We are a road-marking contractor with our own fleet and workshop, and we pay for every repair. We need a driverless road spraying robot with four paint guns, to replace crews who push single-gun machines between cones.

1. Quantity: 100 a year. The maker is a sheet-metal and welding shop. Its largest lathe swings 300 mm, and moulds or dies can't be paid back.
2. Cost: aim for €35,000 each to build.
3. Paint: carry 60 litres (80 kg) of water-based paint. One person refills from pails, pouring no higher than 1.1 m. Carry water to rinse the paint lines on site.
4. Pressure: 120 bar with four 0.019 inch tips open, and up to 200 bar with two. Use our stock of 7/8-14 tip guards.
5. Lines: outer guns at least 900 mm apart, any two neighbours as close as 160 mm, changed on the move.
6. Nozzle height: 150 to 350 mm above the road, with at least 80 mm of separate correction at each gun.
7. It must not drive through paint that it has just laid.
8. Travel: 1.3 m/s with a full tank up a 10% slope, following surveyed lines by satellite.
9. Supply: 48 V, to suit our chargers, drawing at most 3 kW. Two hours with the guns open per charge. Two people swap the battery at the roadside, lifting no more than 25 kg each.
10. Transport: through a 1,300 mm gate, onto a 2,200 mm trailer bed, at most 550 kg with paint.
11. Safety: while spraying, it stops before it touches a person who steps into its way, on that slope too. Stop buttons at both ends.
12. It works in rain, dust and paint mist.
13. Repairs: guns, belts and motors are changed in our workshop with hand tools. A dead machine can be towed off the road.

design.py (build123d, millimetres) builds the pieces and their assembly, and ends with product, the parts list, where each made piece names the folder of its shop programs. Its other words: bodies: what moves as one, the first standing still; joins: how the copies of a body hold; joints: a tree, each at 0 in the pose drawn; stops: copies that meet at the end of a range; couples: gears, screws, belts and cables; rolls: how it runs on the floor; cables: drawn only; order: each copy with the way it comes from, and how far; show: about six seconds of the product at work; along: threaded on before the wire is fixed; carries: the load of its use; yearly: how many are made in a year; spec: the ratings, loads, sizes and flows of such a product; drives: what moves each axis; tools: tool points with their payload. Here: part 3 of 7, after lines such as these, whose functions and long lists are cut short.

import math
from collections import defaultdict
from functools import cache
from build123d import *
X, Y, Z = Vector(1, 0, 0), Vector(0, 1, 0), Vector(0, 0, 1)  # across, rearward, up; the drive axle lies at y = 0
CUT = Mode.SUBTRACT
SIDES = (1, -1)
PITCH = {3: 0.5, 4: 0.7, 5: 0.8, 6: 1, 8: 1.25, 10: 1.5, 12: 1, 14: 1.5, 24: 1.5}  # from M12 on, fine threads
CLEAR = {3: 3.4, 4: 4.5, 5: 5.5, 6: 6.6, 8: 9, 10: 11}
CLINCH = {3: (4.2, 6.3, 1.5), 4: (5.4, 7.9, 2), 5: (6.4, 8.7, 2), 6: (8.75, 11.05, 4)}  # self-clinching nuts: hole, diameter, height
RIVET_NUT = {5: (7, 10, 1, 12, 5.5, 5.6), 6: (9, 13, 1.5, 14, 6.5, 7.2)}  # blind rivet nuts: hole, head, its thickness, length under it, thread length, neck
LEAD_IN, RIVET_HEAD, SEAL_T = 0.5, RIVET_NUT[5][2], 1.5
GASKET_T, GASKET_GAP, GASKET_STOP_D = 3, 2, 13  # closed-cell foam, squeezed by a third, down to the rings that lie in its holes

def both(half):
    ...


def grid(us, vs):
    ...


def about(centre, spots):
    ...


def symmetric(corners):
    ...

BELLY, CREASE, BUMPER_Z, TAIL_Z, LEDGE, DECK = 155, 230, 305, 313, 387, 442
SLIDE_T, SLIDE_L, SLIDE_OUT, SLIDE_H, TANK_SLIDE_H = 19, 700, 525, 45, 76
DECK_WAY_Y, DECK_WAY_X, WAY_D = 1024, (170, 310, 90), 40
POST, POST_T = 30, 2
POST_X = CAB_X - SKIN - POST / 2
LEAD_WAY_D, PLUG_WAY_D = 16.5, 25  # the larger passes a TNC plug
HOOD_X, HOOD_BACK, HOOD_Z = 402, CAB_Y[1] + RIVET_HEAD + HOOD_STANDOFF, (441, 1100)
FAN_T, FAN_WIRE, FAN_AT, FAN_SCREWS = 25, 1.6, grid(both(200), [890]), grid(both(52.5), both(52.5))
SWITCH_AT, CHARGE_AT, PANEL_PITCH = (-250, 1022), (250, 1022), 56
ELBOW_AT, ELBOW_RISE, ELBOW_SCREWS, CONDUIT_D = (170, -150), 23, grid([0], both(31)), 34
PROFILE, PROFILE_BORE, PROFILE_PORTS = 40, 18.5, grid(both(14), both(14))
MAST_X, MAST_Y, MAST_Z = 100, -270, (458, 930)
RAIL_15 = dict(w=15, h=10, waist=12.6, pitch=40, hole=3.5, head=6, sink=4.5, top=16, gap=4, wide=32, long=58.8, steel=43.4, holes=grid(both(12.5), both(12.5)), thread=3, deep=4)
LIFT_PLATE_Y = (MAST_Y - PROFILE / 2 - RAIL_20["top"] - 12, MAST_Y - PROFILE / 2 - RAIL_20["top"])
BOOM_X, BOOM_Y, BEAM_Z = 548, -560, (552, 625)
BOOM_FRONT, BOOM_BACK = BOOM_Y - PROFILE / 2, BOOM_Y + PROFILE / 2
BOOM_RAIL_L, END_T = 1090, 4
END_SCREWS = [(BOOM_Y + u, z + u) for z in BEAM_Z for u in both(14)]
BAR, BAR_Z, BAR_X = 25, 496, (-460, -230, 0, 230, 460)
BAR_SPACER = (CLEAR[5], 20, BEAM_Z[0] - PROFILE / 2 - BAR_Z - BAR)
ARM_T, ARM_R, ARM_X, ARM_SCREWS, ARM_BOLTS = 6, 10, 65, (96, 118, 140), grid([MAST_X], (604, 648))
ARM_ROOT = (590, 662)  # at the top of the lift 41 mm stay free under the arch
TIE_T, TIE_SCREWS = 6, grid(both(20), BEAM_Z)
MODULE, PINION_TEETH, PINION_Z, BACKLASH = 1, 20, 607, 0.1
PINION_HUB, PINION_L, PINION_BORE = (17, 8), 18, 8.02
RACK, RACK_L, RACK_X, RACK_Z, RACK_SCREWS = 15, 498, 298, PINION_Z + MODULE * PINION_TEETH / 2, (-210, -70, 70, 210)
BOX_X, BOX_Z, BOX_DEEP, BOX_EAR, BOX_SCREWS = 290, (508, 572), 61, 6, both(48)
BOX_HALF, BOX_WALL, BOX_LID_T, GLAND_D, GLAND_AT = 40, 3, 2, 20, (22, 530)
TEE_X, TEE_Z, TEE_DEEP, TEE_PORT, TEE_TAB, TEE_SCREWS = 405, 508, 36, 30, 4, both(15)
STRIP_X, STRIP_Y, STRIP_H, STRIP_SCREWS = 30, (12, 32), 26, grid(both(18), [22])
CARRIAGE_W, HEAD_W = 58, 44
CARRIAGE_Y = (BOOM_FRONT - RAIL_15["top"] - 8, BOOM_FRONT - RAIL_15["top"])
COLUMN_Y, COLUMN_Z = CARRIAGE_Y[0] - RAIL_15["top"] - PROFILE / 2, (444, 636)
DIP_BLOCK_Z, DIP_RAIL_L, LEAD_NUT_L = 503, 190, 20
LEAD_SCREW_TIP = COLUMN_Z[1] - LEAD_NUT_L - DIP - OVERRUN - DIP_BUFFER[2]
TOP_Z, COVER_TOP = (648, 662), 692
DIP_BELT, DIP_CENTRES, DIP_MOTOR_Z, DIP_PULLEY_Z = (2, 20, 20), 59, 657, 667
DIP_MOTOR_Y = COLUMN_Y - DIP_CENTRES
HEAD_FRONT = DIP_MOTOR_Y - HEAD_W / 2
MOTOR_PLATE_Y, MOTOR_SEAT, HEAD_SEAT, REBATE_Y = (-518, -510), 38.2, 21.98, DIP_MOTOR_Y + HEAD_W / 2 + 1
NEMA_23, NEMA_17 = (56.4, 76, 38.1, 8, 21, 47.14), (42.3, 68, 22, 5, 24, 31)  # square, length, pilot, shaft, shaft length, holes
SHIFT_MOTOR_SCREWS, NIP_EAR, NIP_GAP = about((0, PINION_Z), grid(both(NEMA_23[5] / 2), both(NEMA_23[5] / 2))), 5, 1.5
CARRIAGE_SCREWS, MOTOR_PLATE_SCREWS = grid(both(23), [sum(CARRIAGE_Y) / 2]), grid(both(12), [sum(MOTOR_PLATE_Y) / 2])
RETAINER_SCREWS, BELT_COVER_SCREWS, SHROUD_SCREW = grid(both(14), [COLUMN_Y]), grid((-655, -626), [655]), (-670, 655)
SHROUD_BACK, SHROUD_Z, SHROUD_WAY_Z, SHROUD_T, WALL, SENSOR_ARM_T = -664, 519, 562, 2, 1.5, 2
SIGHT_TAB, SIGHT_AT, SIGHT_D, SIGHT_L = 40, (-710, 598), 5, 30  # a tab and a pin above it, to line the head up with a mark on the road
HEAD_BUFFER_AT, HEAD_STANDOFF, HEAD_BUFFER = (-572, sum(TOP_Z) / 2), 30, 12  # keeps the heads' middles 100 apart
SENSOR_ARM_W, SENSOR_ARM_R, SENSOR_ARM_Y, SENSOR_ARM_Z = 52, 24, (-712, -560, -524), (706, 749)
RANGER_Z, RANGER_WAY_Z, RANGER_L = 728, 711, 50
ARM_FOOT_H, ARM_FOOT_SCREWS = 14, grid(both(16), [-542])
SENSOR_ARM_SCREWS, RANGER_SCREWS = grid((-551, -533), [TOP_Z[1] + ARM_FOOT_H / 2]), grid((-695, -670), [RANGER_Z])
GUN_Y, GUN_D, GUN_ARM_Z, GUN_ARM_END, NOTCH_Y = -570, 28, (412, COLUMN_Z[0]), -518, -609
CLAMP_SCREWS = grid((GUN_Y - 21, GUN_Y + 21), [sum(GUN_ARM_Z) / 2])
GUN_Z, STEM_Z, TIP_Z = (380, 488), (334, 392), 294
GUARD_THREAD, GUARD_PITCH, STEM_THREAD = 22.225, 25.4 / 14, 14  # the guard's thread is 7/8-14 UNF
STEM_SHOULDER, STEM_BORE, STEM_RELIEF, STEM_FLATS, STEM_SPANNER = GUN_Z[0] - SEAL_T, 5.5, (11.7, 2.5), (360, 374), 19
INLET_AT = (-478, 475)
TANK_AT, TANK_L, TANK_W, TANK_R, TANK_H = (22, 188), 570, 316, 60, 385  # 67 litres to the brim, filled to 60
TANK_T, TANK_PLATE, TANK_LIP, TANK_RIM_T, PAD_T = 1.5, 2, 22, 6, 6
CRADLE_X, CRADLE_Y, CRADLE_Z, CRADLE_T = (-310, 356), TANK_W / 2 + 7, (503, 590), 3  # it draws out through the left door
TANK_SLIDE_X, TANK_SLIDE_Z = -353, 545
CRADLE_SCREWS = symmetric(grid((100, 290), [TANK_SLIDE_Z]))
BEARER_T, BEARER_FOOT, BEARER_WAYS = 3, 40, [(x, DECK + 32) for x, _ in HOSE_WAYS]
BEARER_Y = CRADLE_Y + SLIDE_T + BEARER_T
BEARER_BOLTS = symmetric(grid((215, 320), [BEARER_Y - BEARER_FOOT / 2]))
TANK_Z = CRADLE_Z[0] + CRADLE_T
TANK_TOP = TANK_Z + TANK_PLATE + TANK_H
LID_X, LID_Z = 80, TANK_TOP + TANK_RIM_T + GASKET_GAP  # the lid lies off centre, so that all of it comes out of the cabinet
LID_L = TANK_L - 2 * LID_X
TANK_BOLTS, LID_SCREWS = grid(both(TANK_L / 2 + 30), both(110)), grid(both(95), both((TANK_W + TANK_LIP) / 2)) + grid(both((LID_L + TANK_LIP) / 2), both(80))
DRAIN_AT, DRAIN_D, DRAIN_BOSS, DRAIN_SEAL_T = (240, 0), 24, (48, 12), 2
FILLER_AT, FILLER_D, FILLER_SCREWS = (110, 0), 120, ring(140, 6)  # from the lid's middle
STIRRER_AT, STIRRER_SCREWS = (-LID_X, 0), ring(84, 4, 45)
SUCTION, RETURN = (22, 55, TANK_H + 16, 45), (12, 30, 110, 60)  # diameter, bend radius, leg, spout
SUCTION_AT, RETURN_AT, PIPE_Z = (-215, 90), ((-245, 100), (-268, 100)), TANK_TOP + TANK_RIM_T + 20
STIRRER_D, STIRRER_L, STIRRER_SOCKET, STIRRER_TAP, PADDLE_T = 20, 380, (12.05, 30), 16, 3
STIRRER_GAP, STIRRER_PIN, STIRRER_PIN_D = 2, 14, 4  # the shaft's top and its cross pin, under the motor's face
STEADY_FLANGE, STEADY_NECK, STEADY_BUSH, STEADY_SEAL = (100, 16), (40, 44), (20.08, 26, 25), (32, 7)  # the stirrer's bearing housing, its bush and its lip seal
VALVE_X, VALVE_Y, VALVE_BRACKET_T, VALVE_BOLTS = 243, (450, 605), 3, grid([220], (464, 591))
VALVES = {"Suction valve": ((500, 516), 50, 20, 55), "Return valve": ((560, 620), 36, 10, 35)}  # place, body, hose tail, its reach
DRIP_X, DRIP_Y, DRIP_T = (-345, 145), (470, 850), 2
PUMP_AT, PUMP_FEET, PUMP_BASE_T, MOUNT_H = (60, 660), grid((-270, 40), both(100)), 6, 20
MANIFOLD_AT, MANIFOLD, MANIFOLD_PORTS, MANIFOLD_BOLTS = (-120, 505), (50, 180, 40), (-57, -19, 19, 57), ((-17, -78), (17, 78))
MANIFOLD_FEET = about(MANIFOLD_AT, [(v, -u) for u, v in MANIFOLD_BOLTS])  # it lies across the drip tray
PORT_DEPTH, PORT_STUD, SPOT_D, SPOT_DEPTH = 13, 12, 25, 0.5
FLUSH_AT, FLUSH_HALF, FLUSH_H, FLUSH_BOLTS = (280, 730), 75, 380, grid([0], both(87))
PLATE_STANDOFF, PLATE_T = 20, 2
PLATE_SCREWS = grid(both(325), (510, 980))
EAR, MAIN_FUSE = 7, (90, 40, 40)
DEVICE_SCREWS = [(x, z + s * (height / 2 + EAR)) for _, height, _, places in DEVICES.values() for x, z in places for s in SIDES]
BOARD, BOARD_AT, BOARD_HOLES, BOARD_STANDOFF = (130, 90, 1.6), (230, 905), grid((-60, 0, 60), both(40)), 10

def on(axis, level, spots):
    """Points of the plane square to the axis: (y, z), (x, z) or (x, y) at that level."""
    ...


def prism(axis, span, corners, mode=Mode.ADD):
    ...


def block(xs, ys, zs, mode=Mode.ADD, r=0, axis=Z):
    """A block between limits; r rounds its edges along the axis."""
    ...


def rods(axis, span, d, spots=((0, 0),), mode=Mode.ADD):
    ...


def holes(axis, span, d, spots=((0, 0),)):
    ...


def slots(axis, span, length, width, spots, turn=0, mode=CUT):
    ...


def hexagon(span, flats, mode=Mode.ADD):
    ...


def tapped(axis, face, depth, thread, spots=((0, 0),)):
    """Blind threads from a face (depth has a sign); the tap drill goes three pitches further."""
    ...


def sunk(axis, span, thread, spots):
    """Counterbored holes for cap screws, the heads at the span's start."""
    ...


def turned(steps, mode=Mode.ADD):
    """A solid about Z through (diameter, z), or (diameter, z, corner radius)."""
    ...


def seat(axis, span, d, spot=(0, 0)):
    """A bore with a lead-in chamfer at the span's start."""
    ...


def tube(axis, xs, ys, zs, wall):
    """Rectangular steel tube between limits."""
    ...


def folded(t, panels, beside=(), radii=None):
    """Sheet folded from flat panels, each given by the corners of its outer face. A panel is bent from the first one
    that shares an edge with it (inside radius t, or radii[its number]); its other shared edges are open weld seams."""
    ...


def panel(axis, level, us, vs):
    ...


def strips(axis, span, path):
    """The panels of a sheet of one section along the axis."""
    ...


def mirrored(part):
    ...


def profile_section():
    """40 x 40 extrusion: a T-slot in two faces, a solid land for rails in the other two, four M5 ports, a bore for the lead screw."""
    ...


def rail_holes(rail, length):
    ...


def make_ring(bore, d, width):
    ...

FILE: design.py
@cache
def make_left_boom_arm():
    low, high, plate = BEAM_Z[0] - PROFILE / 2, BEAM_Z[0] + PROFILE / 2, LIFT_PLATE_Y[0]
    root = ARM_ROOT
    web = on(X, ARM_X, [(BOOM_BACK, low), (-395, low), (-358, root[0]), (plate, root[0]), (plate, root[1]), (-360, root[1]), (-428, high), (BOOM_BACK, high)])
    with BuildPart() as arm:
        folded(ARM_T, [web, panel(Y, BOOM_BACK, (ARM_X, ARM_SCREWS[-1] + 12), (low, high)), panel(Y, plate, (ARM_X, MAST_X + 20), root)], radii={1: ARM_R, 2: ARM_R})
        holes(Y, (BOOM_BACK, BOOM_BACK + ARM_T), CLEAR[6], grid(ARM_SCREWS, [BEAM_Z[0]]))
        holes(Y, (plate - ARM_T, plate), CLEAR[8], ARM_BOLTS)
    return arm.part


def make_right_boom_arm():
    return mirrored(make_left_boom_arm())


# ---------------------------------------------------------------- boom


def beam(rear):
    """A boom beam: rail threads in its front land, and threads by size in its rear one."""
    with BuildPart() as bar:
        extrude(Plane((-BOOM_X, 0, 0), x_dir=Z, z_dir=X) * profile_section(), amount=2 * BOOM_X)
        holes(Y, (-PROFILE / 2, 0), 3, grid(rail_holes(RAIL_15, BOOM_RAIL_L), [0]))
        for thread, xs in rear.items():
            holes(Y, (0, PROFILE / 2), thread, grid(xs, [0]))
        for s in SIDES:
            holes(X, (s * BOOM_X, s * (BOOM_X - 15)), 5, PROFILE_PORTS[::3])
    return bar.part


def make_lower_beam():
    return beam({6: [x for x, _ in TIE_SCREWS[::2]] + [s * x for s in SIDES for x in ARM_SCREWS], 4: [s * x + u for s in SIDES for x, us in ((BOX_X, BOX_SCREWS), (TEE_X, TEE_SCREWS)) for u in us]})


def make_upper_beam():
    return beam({6: [x for x, _ in TIE_SCREWS[::2]], 4: [s * RACK_X + u for s in SIDES for u in RACK_SCREWS]})


def make_guard_bar():
    with BuildPart() as bar:
        tube(X, both(BOOM_X - 1), both(BAR / 2), (0, BAR), 2)
        holes(Z, (0, BAR), CLEAR[5], grid(BAR_X, [0]))
        holes(Z, (0, 2), 11, grid(BAR_X, [0]))  # the screw heads pass through to the upper wall
    return bar.part


def make_bar_spacer():
    return make_ring(*BAR_SPACER)


def make_slot_nut():
    with BuildPart() as nut:
        block(both(9), both(7), (0, 4.5), r=1)
        holes(Z, (0, 4.5), 5)
    return nut.part


def make_end_plate():
    with BuildPart() as plate:
        block(both(END_T / 2), (CARRIAGE_Y[1] + 1, BOOM_BACK + 2), (BAR_Z, BEAM_Z[1] + PROFILE / 2 + 1), r=3, axis=X)
        holes(X, both(END_T / 2), CLEAR[5], END_SCREWS)
    return plate.part


def make_tie_plate():
    with BuildPart() as plate:
        block(both(46), (0, TIE_T), (BEAM_Z[0] - 17, BEAM_Z[1] + 17), r=5, axis=Y)
        holes(Y, (0, TIE_T), CLEAR[6], TIE_SCREWS)
    return plate.part


def make_rack():
    """Module 1 rack, teeth down, its pitch line on z = 0 and a gap at x = 0."""
    pitch, flank = math.pi * MODULE, math.tan(math.radians(20))
    half, count = pitch / 4 + BACKLASH / 2, int(RACK_L / pitch / 2) * 2 - 1
    gap = symmetric([(half + MODULE * flank, -MODULE), (half - 1.25 * MODULE * flank, 1.25 * MODULE)])
    teeth = [corner for k in range(count) for corner in about((pitch * (count // 2 - k), 0), gap)]
    with BuildPart() as rack:
        prism(Y, (0, RACK), [*teeth, *symmetric([(-RACK_L / 2, -MODULE), (-RACK_L / 2, RACK - MODULE)])])
        sunk(Y, (RACK, 0), 4, grid(RACK_SCREWS, [BEAM_Z[1] - RACK_Z]))
    return rack.part


def make_boom_box():
    """Holds the terminals only. A lid and a gasket shut it toward the beam; the conduit ends in its rear socket, and a gland sits in each side."""
    mid, inner, (low, top) = sum(BOX_Z) / 2, BOX_HALF - BOX_WALL, BOX_Z
    with BuildPart() as box:
        prism(Z, BOX_Z, symmetric([(BOX_HALF, 0), (BOX_HALF, BOX_DEEP, 8)]))
        block(both(BOX_HALF + 15), (-GASKET_GAP, BOX_EAR), (BEAM_Z[0] - 9, BEAM_Z[0] + 9), r=4, axis=Y)
        block(both(BOX_HALF + 2), (-GASKET_GAP, 0), BOX_Z, CUT)  # the ears stand proud, and limit the gasket's squeeze
        rods(Y, (BOX_DEEP, BOX_DEEP + 12), CONDUIT_D + 10, [(0, mid)])
        prism(Z, (low + BOX_WALL, top - BOX_WALL), symmetric([(inner, 0), (inner, BOX_DEEP - BOX_WALL, 5)]), CUT)
        holes(Y, (BOX_DEEP, BOX_DEEP + 12), CONDUIT_D + 2, [(0, mid)])
        holes(Y, (0, BOX_DEEP), CONDUIT_D - 4, [(0, mid)])
        holes(X, both(BOX_HALF), GLAND_D + 0.6, [GLAND_AT])
        holes(Z, (top - BOX_WALL, top), CLEAR[3], STRIP_SCREWS)
        holes(Y, (-GASKET_GAP, BOX_EAR), CLEAR[4], grid(BOX_SCREWS, [BEAM_Z[0]]))
    return box.part


def make_box_lid():
    ys = (0, BOX_LID_T)
    with BuildPart() as lid:
        block(both(BOX_HALF + 15), ys, (BOX_Z[0] - 1, BOX_Z[1] + 1), r=4, axis=Y)
        holes(Y, ys, CLEAR[4], grid(BOX_SCREWS, [BEAM_Z[0]]))
    return lid.part


def make_box_gasket():
    with BuildPart() as gasket:
        for grow, mode in ((1, Mode.ADD), (-5, CUT)):
            block(both(BOX_HALF + grow), (0, GASKET_T), (BOX_Z[0] - grow, BOX_Z[1] + grow), mode, 2, Y)
    return gasket.part


def make_gland():
    with BuildPart() as gland:
        turned([(0, -9), (GLAND_D, -9), (GLAND_D, 0), (23, 0), (23, 20, 4), (0, 20)])
        hexagon((0, 4), 24)
        holes(Z, (-9, 20), 15)  # its insert seals round each lead
    return gland.part


def make_terminal_strip():
    top = BOX_Z[1] - BOX_WALL
    with BuildPart() as strip:
        block(both(STRIP_X), STRIP_Y, (top - STRIP_H, top), r=2)
        holes(Z, (top - 9, top), 3, STRIP_SCREWS)
    return strip.part


def make_hose_tee():
    """Its three ports face rearward in the open, with room for the swivel nuts and a spanner"""
    with BuildPart() as tee:
        block(both(TEE_PORT + 10), (0, TEE_DEEP - 14), (TEE_Z - 10, TEE_Z + 10))
        block(both(23), (0, TEE_TAB), (TEE_Z, BEAM_Z[0] + 7))
        rods(Y, (0, TEE_DEEP), 13, grid(both(TEE_PORT), [TEE_Z]))
        rods(Y, (0, TEE_DEEP), 16, [(0, TEE_Z)])
        holes(Y, (0, TEE_TAB), CLEAR[4], grid(TEE_SCREWS, [BEAM_Z[0]]))
    return tee.part


# ---------------------------------------------------------------- heads


def block_screws(z):
    return about((0, z), RAIL_15["holes"])


def make_carriage_plate():
    with BuildPart() as plate:
        prism(Y, CARRIAGE_Y, symmetric([(HEAD_W / 2, DIP_BLOCK_Z - 26, 5), (CARRIAGE_W / 2, BEAM_Z[0] - 22, 10), (CARRIAGE_W / 2, TOP_Z[0])]))
        sunk(Y, CARRIAGE_Y, 3, block_screws(BEAM_Z[0]) + block_screws(BEAM_Z[1]))
        sunk(Y, CARRIAGE_Y[::-1], 3, block_screws(DIP_BLOCK_Z))
        tapped(Z, TOP_Z[0], -13, 4, CARRIAGE_SCREWS)
    return plate.part


def make_top_plate():
    motor = (0, DIP_MOTOR_Y)
    with BuildPart() as plate:
        prism(Z, TOP_Z, symmetric([(HEAD_W / 2, HEAD_FRONT, 3), (HEAD_W / 2, CARRIAGE_Y[0] - 14, 8), (CARRIAGE_W / 2, CARRIAGE_Y[0] - 4, 3), (CARRIAGE_W / 2, MOTOR_PLATE_Y[1] + 3, 3)]))
        block(both(HEAD_W), (HEAD_FRONT, REBATE_Y), (TOP_Z[0], DIP_MOTOR_Z), CUT)
        seat(Z, (TOP_Z[1], TOP_Z[1] - 11), HEAD_SEAT, (0, COLUMN_Y))  # bearing 30/8
        holes(Z, TOP_Z, 18, [(0, COLUMN_Y)])
        holes(Z, TOP_Z, NEMA_17[2] + 1.6, [motor])  # wide holes: the motor shifts to tighten the belt
        holes(Z, TOP_Z, CLEAR[4], about(motor, grid(both(NEMA_17[5] / 2), both(NEMA_17[5] / 2))))
        holes(Z, TOP_Z, 4, RETAINER_SCREWS)
        sunk(Z, TOP_Z[::-1], 4, CARRIAGE_SCREWS + MOTOR_PLATE_SCREWS)
        sunk(Z, TOP_Z, 4, ARM_FOOT_SCREWS)
        for s in SIDES:
            tapped(X, s * HEAD_W / 2, -s * 8, 3, [SHROUD_SCREW, *BELT_COVER_SCREWS])
        tapped(X, CARRIAGE_W / 2, -10, 4, [HEAD_BUFFER_AT])
    return plate.part


def make_motor_plate():
    with BuildPart() as plate:
        prism(Y, MOTOR_PLATE_Y, symmetric([(CARRIAGE_W / 2, PINION_Z - 30, 4), (CARRIAGE_W / 2, TOP_Z[0])]))
        seat(Y, MOTOR_PLATE_Y[::-1], MOTOR_SEAT, (0, PINION_Z))  # NEMA 23 face
        holes(Y, MOTOR_PLATE_Y, 4, SHIFT_MOTOR_SCREWS)
        tapped(Z, TOP_Z[0], -13, 4, MOTOR_PLATE_SCREWS)
    return plate.part


def make_stepper(square, length, pilot, shaft, _, pitch):
    """Stepper with an encoder in its rear cap; NEMA 17 has tapped holes, NEMA 23 plain ones."""
    h, spots = square / 2, grid(both(pitch / 2), both(pitch / 2))
    with BuildPart() as motor:
        prism(Z, (20 - length, 0), symmetric([(h - 4, -h), (h, 4 - h), (h, h - 4), (h - 4, h)]))
        block(both(h - 1.5), both(h - 1.5), (-length, 20 - length), r=10)
        rods(Z, (0, 1.6), pilot)
        holes(Z, (-20.1, 1.6), shaft + 0.2)
        holes(Z, (-5, 0), 3 if square < 50 else 5.1, spots)
        if square > 50:
            with Locations(*[(1.1 * u, 1.1 * v, -5) for u, v in spots]):
                Box(14, 14, length, align=(Align.CENTER, Align.CENTER, Align.MAX), mode=CUT)
    return motor.part


def make_pinion_guard():
    """A trough that keeps fingers out of the nip of pinion and rack; its V prints upside down without support"""
    face, top, room = MOTOR_PLATE_Y[0], RACK_Z - MODULE - NIP_GAP, MODULE * (PINION_TEETH + 2) / 2 + NIP_GAP
    ear, front = (face - NIP_EAR, face), BOOM_BACK + 0.8
    with BuildPart() as guard:
        prism(Y, ear, symmetric([(CARRIAGE_W / 2, PINION_Z - 30, 4), (CARRIAGE_W / 2, top)]))
        for half, start, mode in ((room + 3, front, Mode.ADD), (room, front + 1.4, CUT)):
            apex = PINION_Z - half * math.sqrt(2)
            prism(Y, (start, face), [(0, apex), *symmetric([(half, apex + half), (half, top)])], mode)
        holes(Y, ear, CLEAR[4], SHIFT_MOTOR_SCREWS[::2])
    return guard.part


def make_pinion():
    r, pressure = MODULE * PINION_TEETH / 2, math.radians(20)
    base, root, tip = r * math.cos(pressure), r - 1.25 * MODULE, 2 * (r + MODULE)

    def flank(radius):
        roll = math.acos(min(base / radius, 1))
        turn = (math.pi * MODULE / 2 + BACKLASH) / (2 * r) - (math.tan(pressure) - pressure) + math.tan(roll) - roll
        return radius * math.cos(turn), radius * math.sin(turn)

    upper = [flank(base + (r + 1.3 * MODULE - base) * k / 4) for k in range(5)]
    lower, foot = [(u, -v) for u, v in upper], flank(root)
    with BuildSketch() as gap:
        with BuildLine():
            Spline(upper)
            Spline(lower)
            Polyline(upper[0], foot, (foot[0], -foot[1]), lower[0])
            Line(upper[-1], lower[-1])
        make_face()
    with BuildPart() as pinion:
        turned([(PINION_BORE, 0), (PINION_HUB[0], 0), PINION_HUB, (PINION_BORE, PINION_HUB[1])])
        with BuildSketch(Plane.XY.offset(PINION_HUB[1])) as toothed:
            Circle(tip / 2)
            Circle(PINION_BORE / 2, mode=CUT)
            with PolarLocations(0, PINION_TEETH, 180 / PINION_TEETH):
                add(gap.sketch, mode=CUT)
        extrude(toothed.sketch, amount=PINION_L - PINION_HUB[1], dir=Z)
        holes(X, (0, PINION_HUB[0]), 4, [(0, PINION_HUB[1] / 2)])
    return pinion.part


def make_column():
    with BuildPart() as column:
        extrude(Plane.XY.offset(COLUMN_Z[0]) * profile_section(), amount=COLUMN_Z[1] - COLUMN_Z[0])
        holes(Y, (0, PROFILE / 2), 3, [(0, sum(COLUMN_Z) / 2 + u) for u in rail_holes(RAIL_15, DIP_RAIL_L)])
        holes(Z, (COLUMN_Z[0], COLUMN_Z[0] + 16), 5, PROFILE_PORTS[::3])
        holes(Z, (COLUMN_Z[1] - 13, COLUMN_Z[1]), 5, PROFILE_PORTS[::3])
    return column.part


def make_lead_screw():
    tip, shoulder, top = LEAD_SCREW_TIP, TOP_Z[1] - 11, DIP_PULLEY_Z + 16
    with BuildPart() as screw:
        turned([(0, tip), (10, tip), (12, tip + 1), (12, shoulder), (8, shoulder), (8, DIP_PULLEY_Z), (5, DIP_PULLEY_Z), (5, top), (0, top)])
        block((2, 3), both(3), (DIP_PULLEY_Z, top), CUT)
        holes(Z, (tip, tip + 10), 5)
    return screw.part


def make_lead_nut():
    with BuildPart() as nut:
        block(both(19), both(19), (0, 6), r=4)
        rods(Z, (-LEAD_NUT_L, 0), 18)
        holes(Z, (-LEAD_NUT_L, 6), 12.1)
        holes(Z, (0, 6), CLEAR[5], PROFILE_PORTS[::3])
    return nut.part


def make_belt_cover():
    x, (front, back), low = HEAD_W / 2 + WALL, (HEAD_FRONT - WALL - 1, CARRIAGE_Y[0] - 8), TOP_Z[1]
    flank = [(front, low), (front, COVER_TOP), (back, COVER_TOP), (back, low), (back - 8, low), (back - 8, TOP_Z[0]), (SHROUD_BACK + 1, TOP_Z[0]), (SHROUD_BACK + 1, low)]
    with BuildPart() as cover:
        folded(WALL, [panel(Z, COVER_TOP, both(x), (front, back)), on(X, x, flank), on(X, -x, flank), *[panel(Y, y, both(x), (low, COVER_TOP)) for y in (front, back)]])
        holes(X, both(x), CLEAR[3], BELT_COVER_SCREWS)
    return cover.part


def make_shroud():
    x, front, low, top = HEAD_W / 2 + SHROUD_T, HEAD_FRONT - SHROUD_T - 1, SHROUD_Z + 5, TOP_Z[1] - 0.3
    lip = x - 2 * SHROUD_T
    face = on(Y, front, symmetric([(lip, SHROUD_Z), (lip, low), (x, low), (x, top)]))
    floor = on(Z, SHROUD_Z, [(lip, front), (lip, SHROUD_BACK), (-lip, SHROUD_BACK), (-lip, front + 30), (-x - SIGHT_TAB, front + 20), (-x - SIGHT_TAB, front + 8), (-lip, front + 8), (-lip, front)])
    with BuildPart() as shroud:
        folded(SHROUD_T, [face, *[panel(X, u, (front, SHROUD_BACK), (low, top)) for u in both(x)], floor])
        fillet(shroud.edges().filter_by(Axis.Z).group_by(Axis.X)[0], 3)
        holes(Z, (SHROUD_Z, SHROUD_Z + SHROUD_T), 30.5, [(0, DIP_MOTOR_Y)])  # for an M30 sensor
        holes(X, both(x), CLEAR[3], [SHROUD_SCREW])
        holes(X, (-x, 0), LEAD_WAY_D, [(DIP_MOTOR_Y, SHROUD_WAY_Z)])  # cable way
    return shroud.part


def make_sighting_pin():
    with BuildPart() as pin:
        turned([(0, 0), (SIGHT_D + 1.5, 0), (SIGHT_D + 1.5, 1), (SIGHT_D, 1), (SIGHT_D, SIGHT_L, 1), (0, SIGHT_L)])
    return pin.part


def make_height_sensor():
    with BuildPart() as sensor:
        turned([(0, -85), (36, -85, 6), (36, 0), (30, 0), (30, 16), (0, 16)])
    return sensor.part


def make_sensor_arm():
    (front, _, back), top = SENSOR_ARM_Y, SENSOR_ARM_Z[1]
    with BuildPart() as arm:
        folded(SENSOR_ARM_T, strips(X, both(SENSOR_ARM_W / 2 - WALL), [(front, top), (back, top), (back, TOP_Z[1])]), radii={1: SENSOR_ARM_R - SENSOR_ARM_T})
        holes(Y, (back - SENSOR_ARM_T, back), LEAD_WAY_D, [(0, RANGER_WAY_Z)])
    return arm.part


def make_sensor_arm_foot():
    """The arm slips over it, and comes off by four side screws when the belt is changed"""
    x, (_, knee, back), zs = SENSOR_ARM_W / 2 - WALL, SENSOR_ARM_Y, (TOP_Z[1], TOP_Z[1] + ARM_FOOT_H)
    with BuildPart() as foot:
        block(both(x), (knee + WALL + 0.5, back - SENSOR_ARM_T - 0.5), zs, r=2)
        holes(Z, zs, 4, ARM_FOOT_SCREWS)
        for s in SIDES:
            tapped(X, s * x, -s * 8, 4, SENSOR_ARM_SCREWS)
    return foot.part


def make_sensor_arm_floor():
    (front, knee, _), level = SENSOR_ARM_Y, SENSOR_ARM_Z[0] + WALL
    with BuildPart() as floor:
        folded(WALL, strips(X, both(SENSOR_ARM_W / 2 - WALL), [(front, level), (knee + WALL, level), (knee + WALL, TOP_Z[1])]))
    return floor.part


def make_sensor_arm_cheek():
    (front, knee, back), (low, top), xs = SENSOR_ARM_Y, SENSOR_ARM_Z, both(WALL / 2)
    with BuildPart() as cheek:
        prism(X, xs, [(front, low, 2), (knee, low, 2), (knee, TOP_Z[1]), (back, TOP_Z[1]), (back, top, SENSOR_ARM_R), (front, top, 2)])
        slots(X, xs, 22, 5, grid((-648, -622, -596, -570), [(low + top) / 2]), 90)  # vents
        holes(X, xs, CLEAR[3], RANGER_SCREWS)
        holes(X, xs, CLEAR[4], SENSOR_ARM_SCREWS)
    return cheek.part


def make_ranger():
    x, front = SENSOR_ARM_W / 2 - WALL, SENSOR_ARM_Y[0]
    with BuildPart() as sensor:
        block((0.6 - x, x), (front + 0.5, front + RANGER_L), (SENSOR_ARM_Z[0] + 2, SENSOR_ARM_Z[1] - 2.5))
        holes(Y, (front, front + 2), 14, grid(both(10), [RANGER_Z]))  # lenses
        holes(X, (x - 6, x), 3, RANGER_SCREWS)
    return sensor.part


def make_gun_arm():
    x, front = HEAD_W / 2, COLUMN_Y - PROFILE / 2 - 1
    with BuildPart() as arm:
        prism(Z, GUN_ARM_Z, [(-x, front, 4), (x, front, 4), (x, GUN_ARM_END, 4), (0.5, GUN_ARM_END, 2), (0.5, NOTCH_Y, 10), (-x, NOTCH_Y, 2)])
        holes(Z, GUN_ARM_Z, GUN_D, [(0, GUN_Y)])
        sunk(Z, GUN_ARM_Z, 5, about((0, COLUMN_Y), PROFILE_PORTS[::3]))
        tapped(X, 0.5, 14, 5, CLAMP_SCREWS)
    return arm.part


def make_clamp_cap():
    with BuildPart() as cap:
        prism(Z, GUN_ARM_Z, [(-0.5, GUN_Y - 30), (-0.5, GUN_Y + 30), (-19.5, GUN_Y + 30, 3), (-19.5, GUN_Y - 30, 3)])
        holes(Z, GUN_ARM_Z, GUN_D, [(0, GUN_Y)])
        holes(X, (-HEAD_W / 2, 0), CLEAR[5], CLAMP_SCREWS)
    return cap.part


def make_gun():
    (low, top), riser, (inlet, level) = GUN_Z, 62, (INLET_AT[0] - GUN_Y, INLET_AT[1])
    with BuildPart() as gun:
        turned([(0, low), (26, low), (34, low + 8), (34, GUN_ARM_Z[0] - 1), (GUN_D, GUN_ARM_Z[0] - 1), (GUN_D, GUN_ARM_Z[1]), (33, GUN_ARM_Z[1]), (33, top, 3), (0, top)])
        prism(X, (-12, 0), [(8, low + 2), (26, low + 2), (riser + 7, GUN_ARM_Z[0] + 6), (riser + 7, level), (riser - 7, level), (riser - 7, GUN_ARM_Z[0] - 2), (8, GUN_ARM_Z[0] - 2)])  # paint inlet
        block(both(13), (riser - 14, riser + 14), (level - 16, level + 14), r=4)  # filter and swivel
        rods(Y, (riser, inlet), 15, [(0, level)])
        with Locations(Plane((-6, riser + 14, 432), z_dir=X)):
            Torus(15, 2.5)  # hanging eye
        holes(Z, (low, STEM_Z[1] + 1), 14)  # M14 x 1.5
        holes(Z, (low, top), 4.1)
    return gun.part


def make_needle():
    with BuildPart() as needle:
        turned([(0, STEM_Z[1] + 2), (4, STEM_Z[1] + 6), (4, GUN_Z[1]), (10, GUN_Z[1]), (10, GUN_Z[1] + 2), (0, GUN_Z[1] + 2)])
    return needle.part


def make_stem():
    (low, top), d, shoulder, (neck, relief) = STEM_Z, GUARD_THREAD, STEM_SHOULDER, STEM_RELIEF
    with BuildPart() as stem:
        turned([(STEM_BORE, low), (d - 3, low), (d, low + 1.5), (d, shoulder), (neck, shoulder), (neck, shoulder + relief), (14, shoulder + relief), (14, top - 1), (12, top), (STEM_BORE, top)])
        for s in SIDES:
            block((s * STEM_SPANNER / 2, s * d), both(d), STEM_FLATS, CUT)
    return stem.part


def make_tip_guard():
    seat_z = STEM_Z[0]
    with BuildPart() as guard:
        turned([(0, TIP_Z + 20), (20, TIP_Z + 20), (24, seat_z - 4), (0, seat_z - 4)])
        hexagon((seat_z - 4, seat_z + 11), 28)
        rods(Y, (-22, 14), 10, [(0, TIP_Z + 29)])  # reversible tip
        block(both(9), (-26, -22), (TIP_Z + 24, TIP_Z + 34))
        for s in SIDES:
            prism(Y, both(5), [(s * 7, TIP_Z + 36), (s * 24, TIP_Z + 33, 6), (s * 52, TIP_Z + 2, 5), (s * 13, TIP_Z - 1, 8), (s * 7, TIP_Z + 18)])
            prism(Y, both(5), [(s * 13, TIP_Z + 29, 2), (s * 22, TIP_Z + 28, 3), (s * 42, TIP_Z + 6, 2), (s * 16, TIP_Z + 4, 4), (s * 12, TIP_Z + 18)], CUT)
        holes(Z, (seat_z, seat_z + 11), GUARD_THREAD)
        holes(Z, (TIP_Z + 20, seat_z), 2)
    return guard.part


# ---------------------------------------------------------------- paint circuit


def make_tank_bearer():
    wall = (BEARER_Y - BEARER_T, BEARER_Y)
    with BuildPart() as bearer:
        folded(BEARER_T, strips(X, both(SLIDE_L / 2 - 10), [(BEARER_Y, TANK_SLIDE_Z + TANK_SLIDE_H / 2 - 10), (BEARER_Y, DECK), (BEARER_Y - BEARER_FOOT, DECK)]))
        holes(Y, wall, CLEAR[5], CRADLE_SCREWS)
        holes(Y, wall, WAY_D, BEARER_WAYS)
        holes(Z, (DECK, DECK + BEARER_T), CLEAR[6], BEARER_BOLTS)
    return bearer.part

def make_tank_cradle():
    ys, (low, top), front = both(CRADLE_Y), CRADLE_Z, CRADLE_X[1]
    with BuildPart() as cradle:
        folded(CRADLE_T, [panel(Z, low, CRADLE_X, ys), *[panel(Y, y, CRADLE_X, CRADLE_Z) for y in ys], panel(X, front, ys, CRADLE_Z)])
        slots(X, (front - CRADLE_T, front), 100, 28, grid(both(90), [top - 32]))  # hand holds, beside the slides' levers
        holes(Y, ys, CLEAR[5], CRADLE_SCREWS)
        holes(Z, (low, TANK_Z), CLINCH[6][0], about((TANK_AT[0], 0), TANK_BOLTS))
        holes(Z, (low, TANK_Z), DRAIN_BOSS[0] + 12, about((TANK_AT[0], 0), [DRAIN_AT]))
    return cradle.part


def tank_plan(length, grow, height, mode=Mode.ADD, x=0):
    """The tank's or the lid's outline about x, grown all round."""
    half = length / 2 + grow
    block((x - half, x + half), both(TANK_W / 2 + grow), (0, height), mode, TANK_R + grow)


def make_tank_floor():
    zs = (0, TANK_PLATE)
    with BuildPart() as floor:
        block(both(TANK_L / 2 + 40), both(TANK_W / 2 + 0.5), zs, r=25)
        holes(Z, zs, CLEAR[6], TANK_BOLTS)
        holes(Z, zs, DRAIN_D + 4, [DRAIN_AT])
    return floor.part


def make_drain_boss():
    return make_ring(DRAIN_D, *DRAIN_BOSS)


def make_drain_plug():
    with BuildPart() as plug:
        turned([(0, -14), (DRAIN_D, -14), (DRAIN_D, 0), (32, 0), (32, 4), (0, 4)])
        hexagon((-4, 4), 12, CUT)
    return plug.part


def make_tank_shell():
    with BuildPart() as shell:
        tank_plan(TANK_L, 0, TANK_H)
        tank_plan(TANK_L, -TANK_T, TANK_H, CUT)
    return shell.part


def make_tank_rim():
    """Its closed inner end carries the pipes, so that the lid lifts off without them."""
    zs = (0, TANK_RIM_T)
    with BuildPart() as flange:
        tank_plan(TANK_L, TANK_LIP, TANK_RIM_T)
        tank_plan(LID_L, -4, TANK_RIM_T, CUT, LID_X)
        for d, spots in ((6, about((LID_X, 0), LID_SCREWS)), (SUCTION[0] + 0.3, [SUCTION_AT]), (RETURN[0] + 0.3, RETURN_AT)):
            holes(Z, zs, d, spots)
    return flange.part


def make_lid_gasket():
    with BuildPart() as gasket:
        tank_plan(LID_L, TANK_LIP, GASKET_T)
        tank_plan(LID_L, -4, GASKET_T, CUT)
        holes(Z, (0, GASKET_T), GASKET_STOP_D + 0.5, LID_SCREWS)
    return gasket.part


def make_gasket_stop():
    return make_ring(CLEAR[6], GASKET_STOP_D, GASKET_GAP)


def make_tank_lid():
    zs = (0, TANK_PLATE)
    with BuildPart() as lid:
        tank_plan(LID_L, TANK_LIP, TANK_PLATE)
        for d, spots in ((CLEAR[6], LID_SCREWS), (STEADY_NECK[0] + 1, [STIRRER_AT]), (FILLER_D, [FILLER_AT])):
            holes(Z, zs, d, spots)
    return lid.part


def make_lid_pad():
    """Seal-welded on the lid, which closes its threads from below."""
    zs = (0, PAD_T)
    with BuildPart() as pad:
        rods(Z, zs, STEADY_FLANGE[0] + 6, [STIRRER_AT])
        rods(Z, zs, FILLER_D + 42, [FILLER_AT])
        block((STIRRER_AT[0], FILLER_AT[0]), both(35), zs)
        holes(Z, zs, STEADY_NECK[0] + 0.4, [STIRRER_AT])
        holes(Z, zs, FILLER_D, [FILLER_AT])
        holes(Z, zs, 5, about(STIRRER_AT, STIRRER_SCREWS) + about(FILLER_AT, FILLER_SCREWS))
    return pad.part


def pipe(d, radius, leg, spout):
    """A dip tube that rises through the tank's rim and turns rearward."""
    with BuildPart() as bent:
        with BuildLine(Plane.YZ) as path:
            FilletPolyline((0, -leg), (0, radius), (radius + spout, radius), radius=radius)
        with BuildSketch(Plane.XY.offset(-leg)):
            Circle(d / 2)
            Circle(d / 2 - TANK_T, mode=CUT)
        sweep(path=path.line)
    return bent.part


def make_suction_pipe():
    return pipe(*SUCTION)


def make_return_pipe():
    return pipe(*RETURN)


def make_filler():
    neck, flange, cap = FILLER_D - 4, FILLER_D + 36, FILLER_D + 6
    with BuildPart() as filler:
        turned([(0, -80), (neck - 10, -80), (neck, 0), (flange, 0), (flange, 3), (neck, 3), (neck, 22), (cap, 22), (cap, 46, 8), (0, 46)])
        holes(Z, (0, 3), CLEAR[5], FILLER_SCREWS)
    return filler.part


def make_stirrer_motor():
    with BuildPart() as motor:
        block(both(38), both(38), (0, 5), r=8)
        block(both(23), (-34, 30), (4, 52), r=8)
        rods(X, (-150, -20), 54, [(-12, 42)])
        holes(Z, (0, 5), CLEAR[5], STIRRER_SCREWS)
        holes(Z, (5, 80), 12, STIRRER_SCREWS)
        holes(Z, (0, 20.1), 12.2)
    return motor.part


def make_stirrer_motor_shaft():
    with BuildPart() as shaft:
        rods(Z, (-28, 20), 12)
        chamfer(shaft.edges().group_by(Axis.Z)[0], LEAD_IN)
        holes(X, both(6), STIRRER_PIN_D, [(0, -STIRRER_PIN)])
    return shaft.part


def steady_bore():
    """From the housing's lower end: the seal's seat, the bush's seat, and the way up to the motor."""
    low, (seal, width), (_, bush, length) = -STEADY_NECK[1], STEADY_SEAL, STEADY_BUSH
    step = low + width + LEAD_IN
    return [(seal + 2 * LEAD_IN, low), (seal, low + LEAD_IN), (seal, step), (bush + 2 * LEAD_IN, step), (bush, step + LEAD_IN), (bush, step + length), (STIRRER_D + 2, step + length)]


def make_stirrer_housing():
    (d, top), (neck, length), c = STEADY_FLANGE, STEADY_NECK, LEAD_IN
    with BuildPart() as housing:
        turned([*steady_bore(), (STIRRER_D + 2, top), (d, top), (d, 0), (neck, 0), (neck, c - length), (neck - 2 * c, -length)])
        holes(Z, (0, top), CLEAR[5], STIRRER_SCREWS)
    return housing.part


def make_stirrer_seal():
    d, width = STEADY_SEAL
    with BuildPart() as seal:
        turned([(STIRRER_D, 2), (STIRRER_D + 4, 1), (STIRRER_D + 5, width - 2), (d - 3, width - 2), (d - 3, 0), (d, 0), (d, width), (STIRRER_D + 2, width)])
    return seal.part


def make_stirrer_shaft():
    with BuildPart() as shaft:
        rods(Z, (-STIRRER_L, 0), STIRRER_D)
        holes(Z, (-STIRRER_SOCKET[1], 0), STIRRER_SOCKET[0])
        tapped(Z, -STIRRER_L, STIRRER_TAP, 8)
        holes(X, both(STIRRER_D / 2), STIRRER_PIN_D, [(0, STIRRER_GAP - STIRRER_PIN)])
    return shaft.part


def make_paddle():
    with BuildPart() as paddle:
        folded(PADDLE_T, strips(Y, both(22), [(-110, 70), (-110, 0), (110, 0), (110, 70)]))
        holes(Z, (0, PADDLE_T), CLEAR[8])
    return paddle.part


def make_drip_tray():
    rim = (0, 18)
    with BuildPart() as tray:
        folded(DRIP_T, [panel(Z, 0, DRIP_X, DRIP_Y), *[panel(X, x, DRIP_Y, rim) for x in DRIP_X], *[panel(Y, y, DRIP_X, rim) for y in DRIP_Y]])
        holes(Z, (0, DRIP_T), CLEAR[8], about(PUMP_AT, PUMP_FEET))
        holes(Z, (0, DRIP_T), CLEAR[6], MANIFOLD_FEET)
    return tray.part


def make_pump_drive():
    """Stand, motor, crank housing and pressure control of the airless pump; the piston works on the Z axis."""
    with BuildPart() as drive:
        block((-295, 60), both(120), (0, PUMP_BASE_T), r=15)
        prism(Y, both(45), [(-250, 5), (-90, 5), (-90, 270), (-200, 270)])
        rods(X, (-350, -60), 150, [(0, 335)])
        rods(X, (-385, -350), 160, [(0, 335)])  # fan cowl
        prism(X, (-70, 50), symmetric([(45, 235, 10), (88, 310, 30), (80, 425, 40)]))
        block((-260, -110), (70, 135), (270, 390), r=8, axis=Y)
        holes(Z, (0, PUMP_BASE_T), CLEAR[8], PUMP_FEET)
        holes(Z, (235, 268), 48)
    return drive.part


def make_pump_cylinder():
    """Inlet housing, cylinder, jam nut and outlet filter of the same pump."""
    with BuildPart() as cylinder:
        turned([(0, 35), (40, 35), (58, 75), (58, 115), (48, 115), (48, 222), (76, 222), (76, 235), (48, 235), (48, 262), (0, 262)])
        rods(Y, (-60, 0), 26, [(0, 52)])
        rods(X, (0, 85), 18, [(0, 185)])
        rods(Z, (110, 225), 46, [(85, 0)])
        rods(Z, (225, 255), 38, [(85, 0)])
        rods(Z, (92, 110), 16, [(85, 0)])
    return cylinder.part


def make_manifold():
    w, length, h = MANIFOLD
    with BuildPart() as manifold:
        block(both(w / 2), both(length / 2), (0, h))
        holes(Y, both(length / 2), 14 - PITCH[14], [(0, h / 2)])  # gallery
        holes(Z, (h / 2, h), 14 - PITCH[14], grid([0], MANIFOLD_PORTS))
        holes(Z, (h - PORT_DEPTH, h), 14, grid([0], MANIFOLD_PORTS))  # ports M14 x 1.5, ISO 9974, spot-faced for their seals
        holes(Z, (h - SPOT_DEPTH, h), SPOT_D, grid([0], MANIFOLD_PORTS))
        for s in SIDES:
            for d, depth in ((14, PORT_DEPTH), (SPOT_D, SPOT_DEPTH)):
                holes(Y, (s * length / 2, s * (length / 2 - depth)), d, [(0, h / 2)])
        holes(Z, (0, h), CLEAR[6], MANIFOLD_BOLTS)
    return manifold.part


def make_port_fitting(d, length, bore=0):
    """A nipple, valve or transducer with an M14 x 1.5 stud."""
    with BuildPart() as fitting:
        rods(Z, (-PORT_STUD, 0), 14)
        hexagon((0, 9), 22)
        turned([(0, 9), (d, 9), (d, length, 1.5), (0, length)])
        if bore:
            holes(Z, (-PORT_STUD, length), bore)
    return fitting.part


def make_flush_tank():
    with BuildPart() as can:
        block(both(FLUSH_HALF), both(FLUSH_HALF), (0, FLUSH_H), r=20)
        fillet(can.edges().group_by(Axis.Z)[-1], 12)
        block(both(20), both(FLUSH_HALF + 22), (0, 6), r=8)
        rods(Z, (FLUSH_H, FLUSH_H + 25), 60, [(30, -30)])  # the cap, just inside the left service panel
        holes(Z, (0, 6), CLEAR[6], FLUSH_BOLTS)
    return can.part


def valve_screws(size):
    return [(u, u) for u in both(size / 2 - 6)]


def make_valve_bracket():
    xs = (VALVE_X - VALVE_BRACKET_T, VALVE_X)
    with BuildPart() as bracket:
        folded(VALVE_BRACKET_T, strips(Y, VALVE_Y, [(VALVE_X, 645), (VALVE_X, DECK), (VALVE_X - 45, DECK)]))
        fillet(bracket.edges().filter_by(Axis.X).group_by(Axis.Z)[-1], 10)
        holes(Z, (DECK, DECK + VALVE_BRACKET_T), CLEAR[6], VALVE_BOLTS)
        for centre, size, tail, _ in VALVES.values():
            holes(X, xs, tail + 9, [centre])
            holes(X, xs, CLEAR[5], about(centre, valve_screws(size)))
    return bracket.part


def make_ball_valve(_, size, tail, reach):
    """Three-way valve: the port under its foot joins the side port that the handle points to; half way, all are shut."""
    with BuildPart() as valve:
        block(both(size / 2), both(size / 2), (0, size), r=4)
        rods(Z, (-35, 0), tail)
        for axis in (X, Y):
            rods(axis, (0, reach), tail, [(0, size / 2)])
        holes(Z, (size - 16.1, size), 8.1)
        holes(Z, (size - 16.1, size - 11.9), 12.2)
        holes(Z, (0, 9), 5, valve_screws(size))
    return valve.part


def make_valve_handle(_, size, __, reach):
    with BuildPart() as handle:
        turned([(0, size - 16), (12, size - 16), (12, size - 12), (8, size - 12), (8, size + 8), (0, size + 8)])
        block(both(9), (-9, reach + 25), (size + 8, size + 14), r=6)
    return handle.part


# ---------------------------------------------------------------- electrics


def make_electrical_plate():
    with BuildPart() as plate:
        block(both(337), (-PLATE_T, 0), (498, 992), r=6, axis=Y)
        holes(Y, (-PLATE_T, 0), CLEAR[5], PLATE_SCREWS)
        holes(Y, (-PLATE_T, 0), CLINCH[4][0], DEVICE_SCREWS)
        holes(Y, (-PLATE_T, 0), CLINCH[3][0], about(BOARD_AT, BOARD_HOLES))
    return plate.part


def make_device(w, h, depth, *_):
    """A cased unit with two fixing ears, a row of sockets along its upper and its lower edge, and ribs between them."""
    with BuildPart() as device:
        block(both(w / 2), both(h / 2), (0, depth - 6), r=3)
        block(both(w / 2 - 6), both(h / 2 + 2 * EAR), (0, 2), r=3)
        for s in SIDES:
            block(both(w / 2 - 4), (s * (h / 2 - 3), s * (h / 2 - 17)), (0, depth))
        if h >= 100:
            with Locations((0, 0, depth - 6)):
                with GridLocations(10, 1, w // 10 - 1, 1):
                    Box(3, h - 50, 8)
        holes(Z, (0, 2), CLEAR[4], grid([0], both(h / 2 + EAR)))
    return device.part


def make_valve_board():
    with BuildPart() as board:
        block(both(BOARD[0] / 2), both(BOARD[1] / 2), (0, BOARD[2]))
        holes(Z, (0, BOARD[2]), 3.2, BOARD_HOLES)
    return board.part


def make_fan():
    with BuildPart() as fan:
        block(both(60), both(60), (0, FAN_T), r=6)
        holes(Z, (0, FAN_T), 115.6)
        for xs, ys in ((both(59), both(2)), (both(2), both(59))):
            block(xs, ys, (0, 3.4))
        rods(Z, (0, 3.4), 42)
        rods(Z, (0, 18), 8)
        holes(Z, (0, FAN_T), CLEAR[4], FAN_SCREWS)
    return fan.part


def make_fan_guard():
    """Wire rings on a cross, drawn flat"""
    zs = (0, FAN_WIRE)
    with BuildPart() as guard:
        for d in range(114, 20, -18):
            rods(Z, zs, d + FAN_WIRE)
            holes(Z, zs, d - FAN_WIRE)
        for turn in both(45):
            slots(Z, zs, 144, FAN_WIRE, [(0, 0)], turn, Mode.ADD)
        rods(Z, zs, 9, FAN_SCREWS)
        holes(Z, zs, CLEAR[4], FAN_SCREWS)
    return guard.part


def make_fan_rotor():
    with BuildPart() as rotor:
        rods(Z, (3.5, 23), 42)
        with PolarLocations(37, 7):
            with Locations(Location((0, 0, 14), (35, 0, 0))):
                Box(38, 24, 1.5)
        holes(Z, (3.5, 18.1), 8.2)
    return rotor.part


def make_panel_unit(knob):
    """The master switch, with its knob, or the charging socket, with its lid."""
    with BuildPart() as unit:
        block(both(35), both(28), (0, 7), r=8)
        rods(Z, (-40, 14), 40)
        if knob:
            block(both(5), both(24), (14, 28), r=3)
        holes(Z, (0, 7), CLEAR[4], grid(both(PANEL_PITCH / 2), [0]))
    return unit.part


def make_studded(thread, length, d, height):
    """A push button or a low aerial, held in its hole by a nut."""
    with BuildPart() as unit:
        turned([(0, -length), (thread, -length), (thread, 0), (d, 0), (d - 2, height, height / 3), (0, height)])
    return unit.part


# ---------------------------------------------------------------- fasteners

CAP_HEAD = {3: (5.5, 2.5), 4: (7, 3), 5: (8.5, 4), 6: (10, 5), 8: (13, 6), 10: (16, 8)}  # diameter, key
BUTTON_HEAD = {3: (5.7, 2), 4: (7.6, 2.5), 5: (9.5, 3), 6: (10.5, 4), 8: (14, 5), 10: (17.5, 6)}
LOCK_NUT = {4: (7, 3.2, 5), 5: (8, 4.7, 6.2), 8: (13, 6.8, 9.2)}  # across flats, height of the hexagon and with the nylon ring


def make_cap_screw(d, length):
    head, key = CAP_HEAD[d]
    with BuildPart() as screw:
        turned([(0, -length), (d, -length), (d, 0), (head, 0), (head, 0.9 * d), (head - 0.2 * d, d), (0, d)])
        hexagon((0.45 * d, d), key, CUT)
    return screw.part


def make_button_screw(d, length):
    head, key = BUTTON_HEAD[d]
    with BuildPart() as screw:
        turned([(0, -length), (d, -length), (d, 0), (head, 0), (head, 0.1 * d), (0.85 * head, 0.32 * d), (0.5 * head, 0.55 * d), (0, 0.55 * d)])
        hexagon((0.2 * d, d), key, CUT)
    return screw.part


def make_set_screw(d, length):
    with BuildPart() as screw:
        turned([(0, -length), (0.7 * d, -length), (d, 0.15 * d - length), (d, 0), (0, 0)])
        hexagon((-2, 0), d / 2, CUT)
    return screw.part


def make_thumb_screw(d, length):
    """DIN 464."""
    with BuildPart() as screw:
        turned([(0, -length), (d, -length), (d, 0), (2 * d, 0), (2 * d, 1.5 * d), (4 * d, 1.5 * d, 0.5), (4 * d, 2.4 * d, 0.5), (0, 2.4 * d)])
    return screw.part


def make_nut(d, flats, height):
    with BuildPart() as nut:
        hexagon((0, height), flats)
        holes(Z, (0, height), d)
    return nut.part


def make_lock_nut(d):
    flats, height, top = LOCK_NUT[d]
    with BuildPart() as nut:
        add(make_nut(d, flats, height))
        turned([(d, height), (0.94 * flats, height), (0.8 * flats, top), (d, top)])
    return nut.part


def make_rivet_nut(d):
    """As sold; setting folds its neck into a collar behind the wall, and draws the thread 3 nearer"""
    hole, head, rise, length, thread, neck = RIVET_NUT[d]
    with BuildPart() as nut:
        turned([(d, -length), (hole - 0.9, -length), (hole - 0.1, 0.4 - length), (hole - 0.1, 0), (head, 0), (head, rise), (neck, rise), (neck, thread - length), (d, thread - length)])
    return nut.part


def make_clinch_nut(thread):
    shank, d, height = CLINCH[thread]
    with BuildPart() as nut:
        turned([(thread, -0.9), (shank, -0.9), (shank, 0), (d, 0), (d, height), (thread, height)])
    return nut.part


def make_standoff(d, flats, length):
    with BuildPart() as standoff:
        hexagon((0, length), flats)
        rods(Z, (-min(2 * d, 10), 0), d)
        holes(Z, (length - 2 * d, length), d)
    return standoff.part


# ---------------------------------------------------------------- where each copy sits, and how it gets there

PLACES, BODIES, JOINS, ORDER = defaultdict(list), defaultdict(list, frame=[]), [], []
HOME = Location()


def at(point, way=Z, side=None):
    """A place whose Z runs along way, and whose X runs along side."""
    return Location(Plane(point, x_dir=side or (Y if abs(way.X) > 0.9 else X), z_dir=way))


class Bench:
    """A group of copies that is built aside, in its own frame."""

    def __init__(self, name, frame=HOME, body="frame"):
        self.name, self.frame, self.body, self.steps = name, frame, body, []

    def step(self, names, way, travel, then=()):
        """then: the further moves that lead out into the open."""
        way = (self.frame * Pos(way)).position - self.frame.position
        self.steps.append({"put": names, **({"path": [way * travel, *then]} if then else {"from": [round(v, 4) for v in way], "travel": travel})})

    def copy(self, piece, place=HOME, body=None):
        PLACES[piece].append(self.frame * place)
        name = f"{piece}-{len(PLACES[piece])}"
        BODIES[body or self.body].append(name)
        return name

    def put(self, piece, place=HOME, way=Z, travel=60, body=None, then=(), **joins):
        name = self.copy(piece, place, body)
        self.step([name], way, travel, then)
        JOINS.extend([name, other, how] for how, others in joins.items() for other in others)
        return name

    def unit(self, way, travel, *parts, then=()):
        names = [self.copy(*part) for part in parts]
        self.step(names, way, travel, then)
        return names

    def fasten(self, piece, way, level, spots, body=None, then=None, travel=None):
        """Screws, nuts or washers that bear on the face at that level, and come in from way; one by one where each has a way of its own.
        Every screw without a lock nut is set in medium thread locker, of a grade for plastics where it meets them."""
        length, points = piece.rpartition("x")[2], on(way, level, spots)
        for batch in [[p] for p in points] if then else [points]:
            self.unit(way, travel or (float(length) + 2 if length.isdigit() else 25), *[(piece, at(p, way), body) for p in batch], then=then and then(batch[0]))

    def clinch(self, thread, sheet, way, level, spots):
        nuts = self.unit(way, 8, *[(f"Clinch nut M{thread}", at(p, way)) for p in on(way, level, spots)])
        JOINS.extend([nut, sheet, "press"] for nut in nuts)  # the sheet flows into the nut's undercut

    def rivet(self, thread, wall, way, level, spots):
        nuts = self.unit(way, 14, *[(f"Rivet nut M{thread}", at(p, way)) for p in on(way, level, spots)])
        JOINS.extend([nut, wall, "crimp"] for nut in nuts)  # upset behind the wall with the setting tool

    def wind(self, piece, place):
        self.steps.append({"put": [self.copy(piece, place)], "in_place": "wound"})

    def mount(self, group, way, travel, then=()):
        ORDER.append({"group": group.name, "steps": group.steps})
        self.step(["@" + group.name], way, travel, then)


def last(piece):
    return f"{piece}-{len(PLACES[piece])}"


def hand(s):
    return "left" if s > 0 else "right"


def by_the_back(p):
    """The way out of the cabinet, over the tanks, while its rear end is open."""
    return [Z * (TANK_TOP + 55 - p.Z), X * (math.copysign(POST_X - POST, p.X) - p.X), Y * (HOOD_BACK + 50 - p.Y)]


def by_the_belly(p):
    return [X * -20, Z * -p.Z]
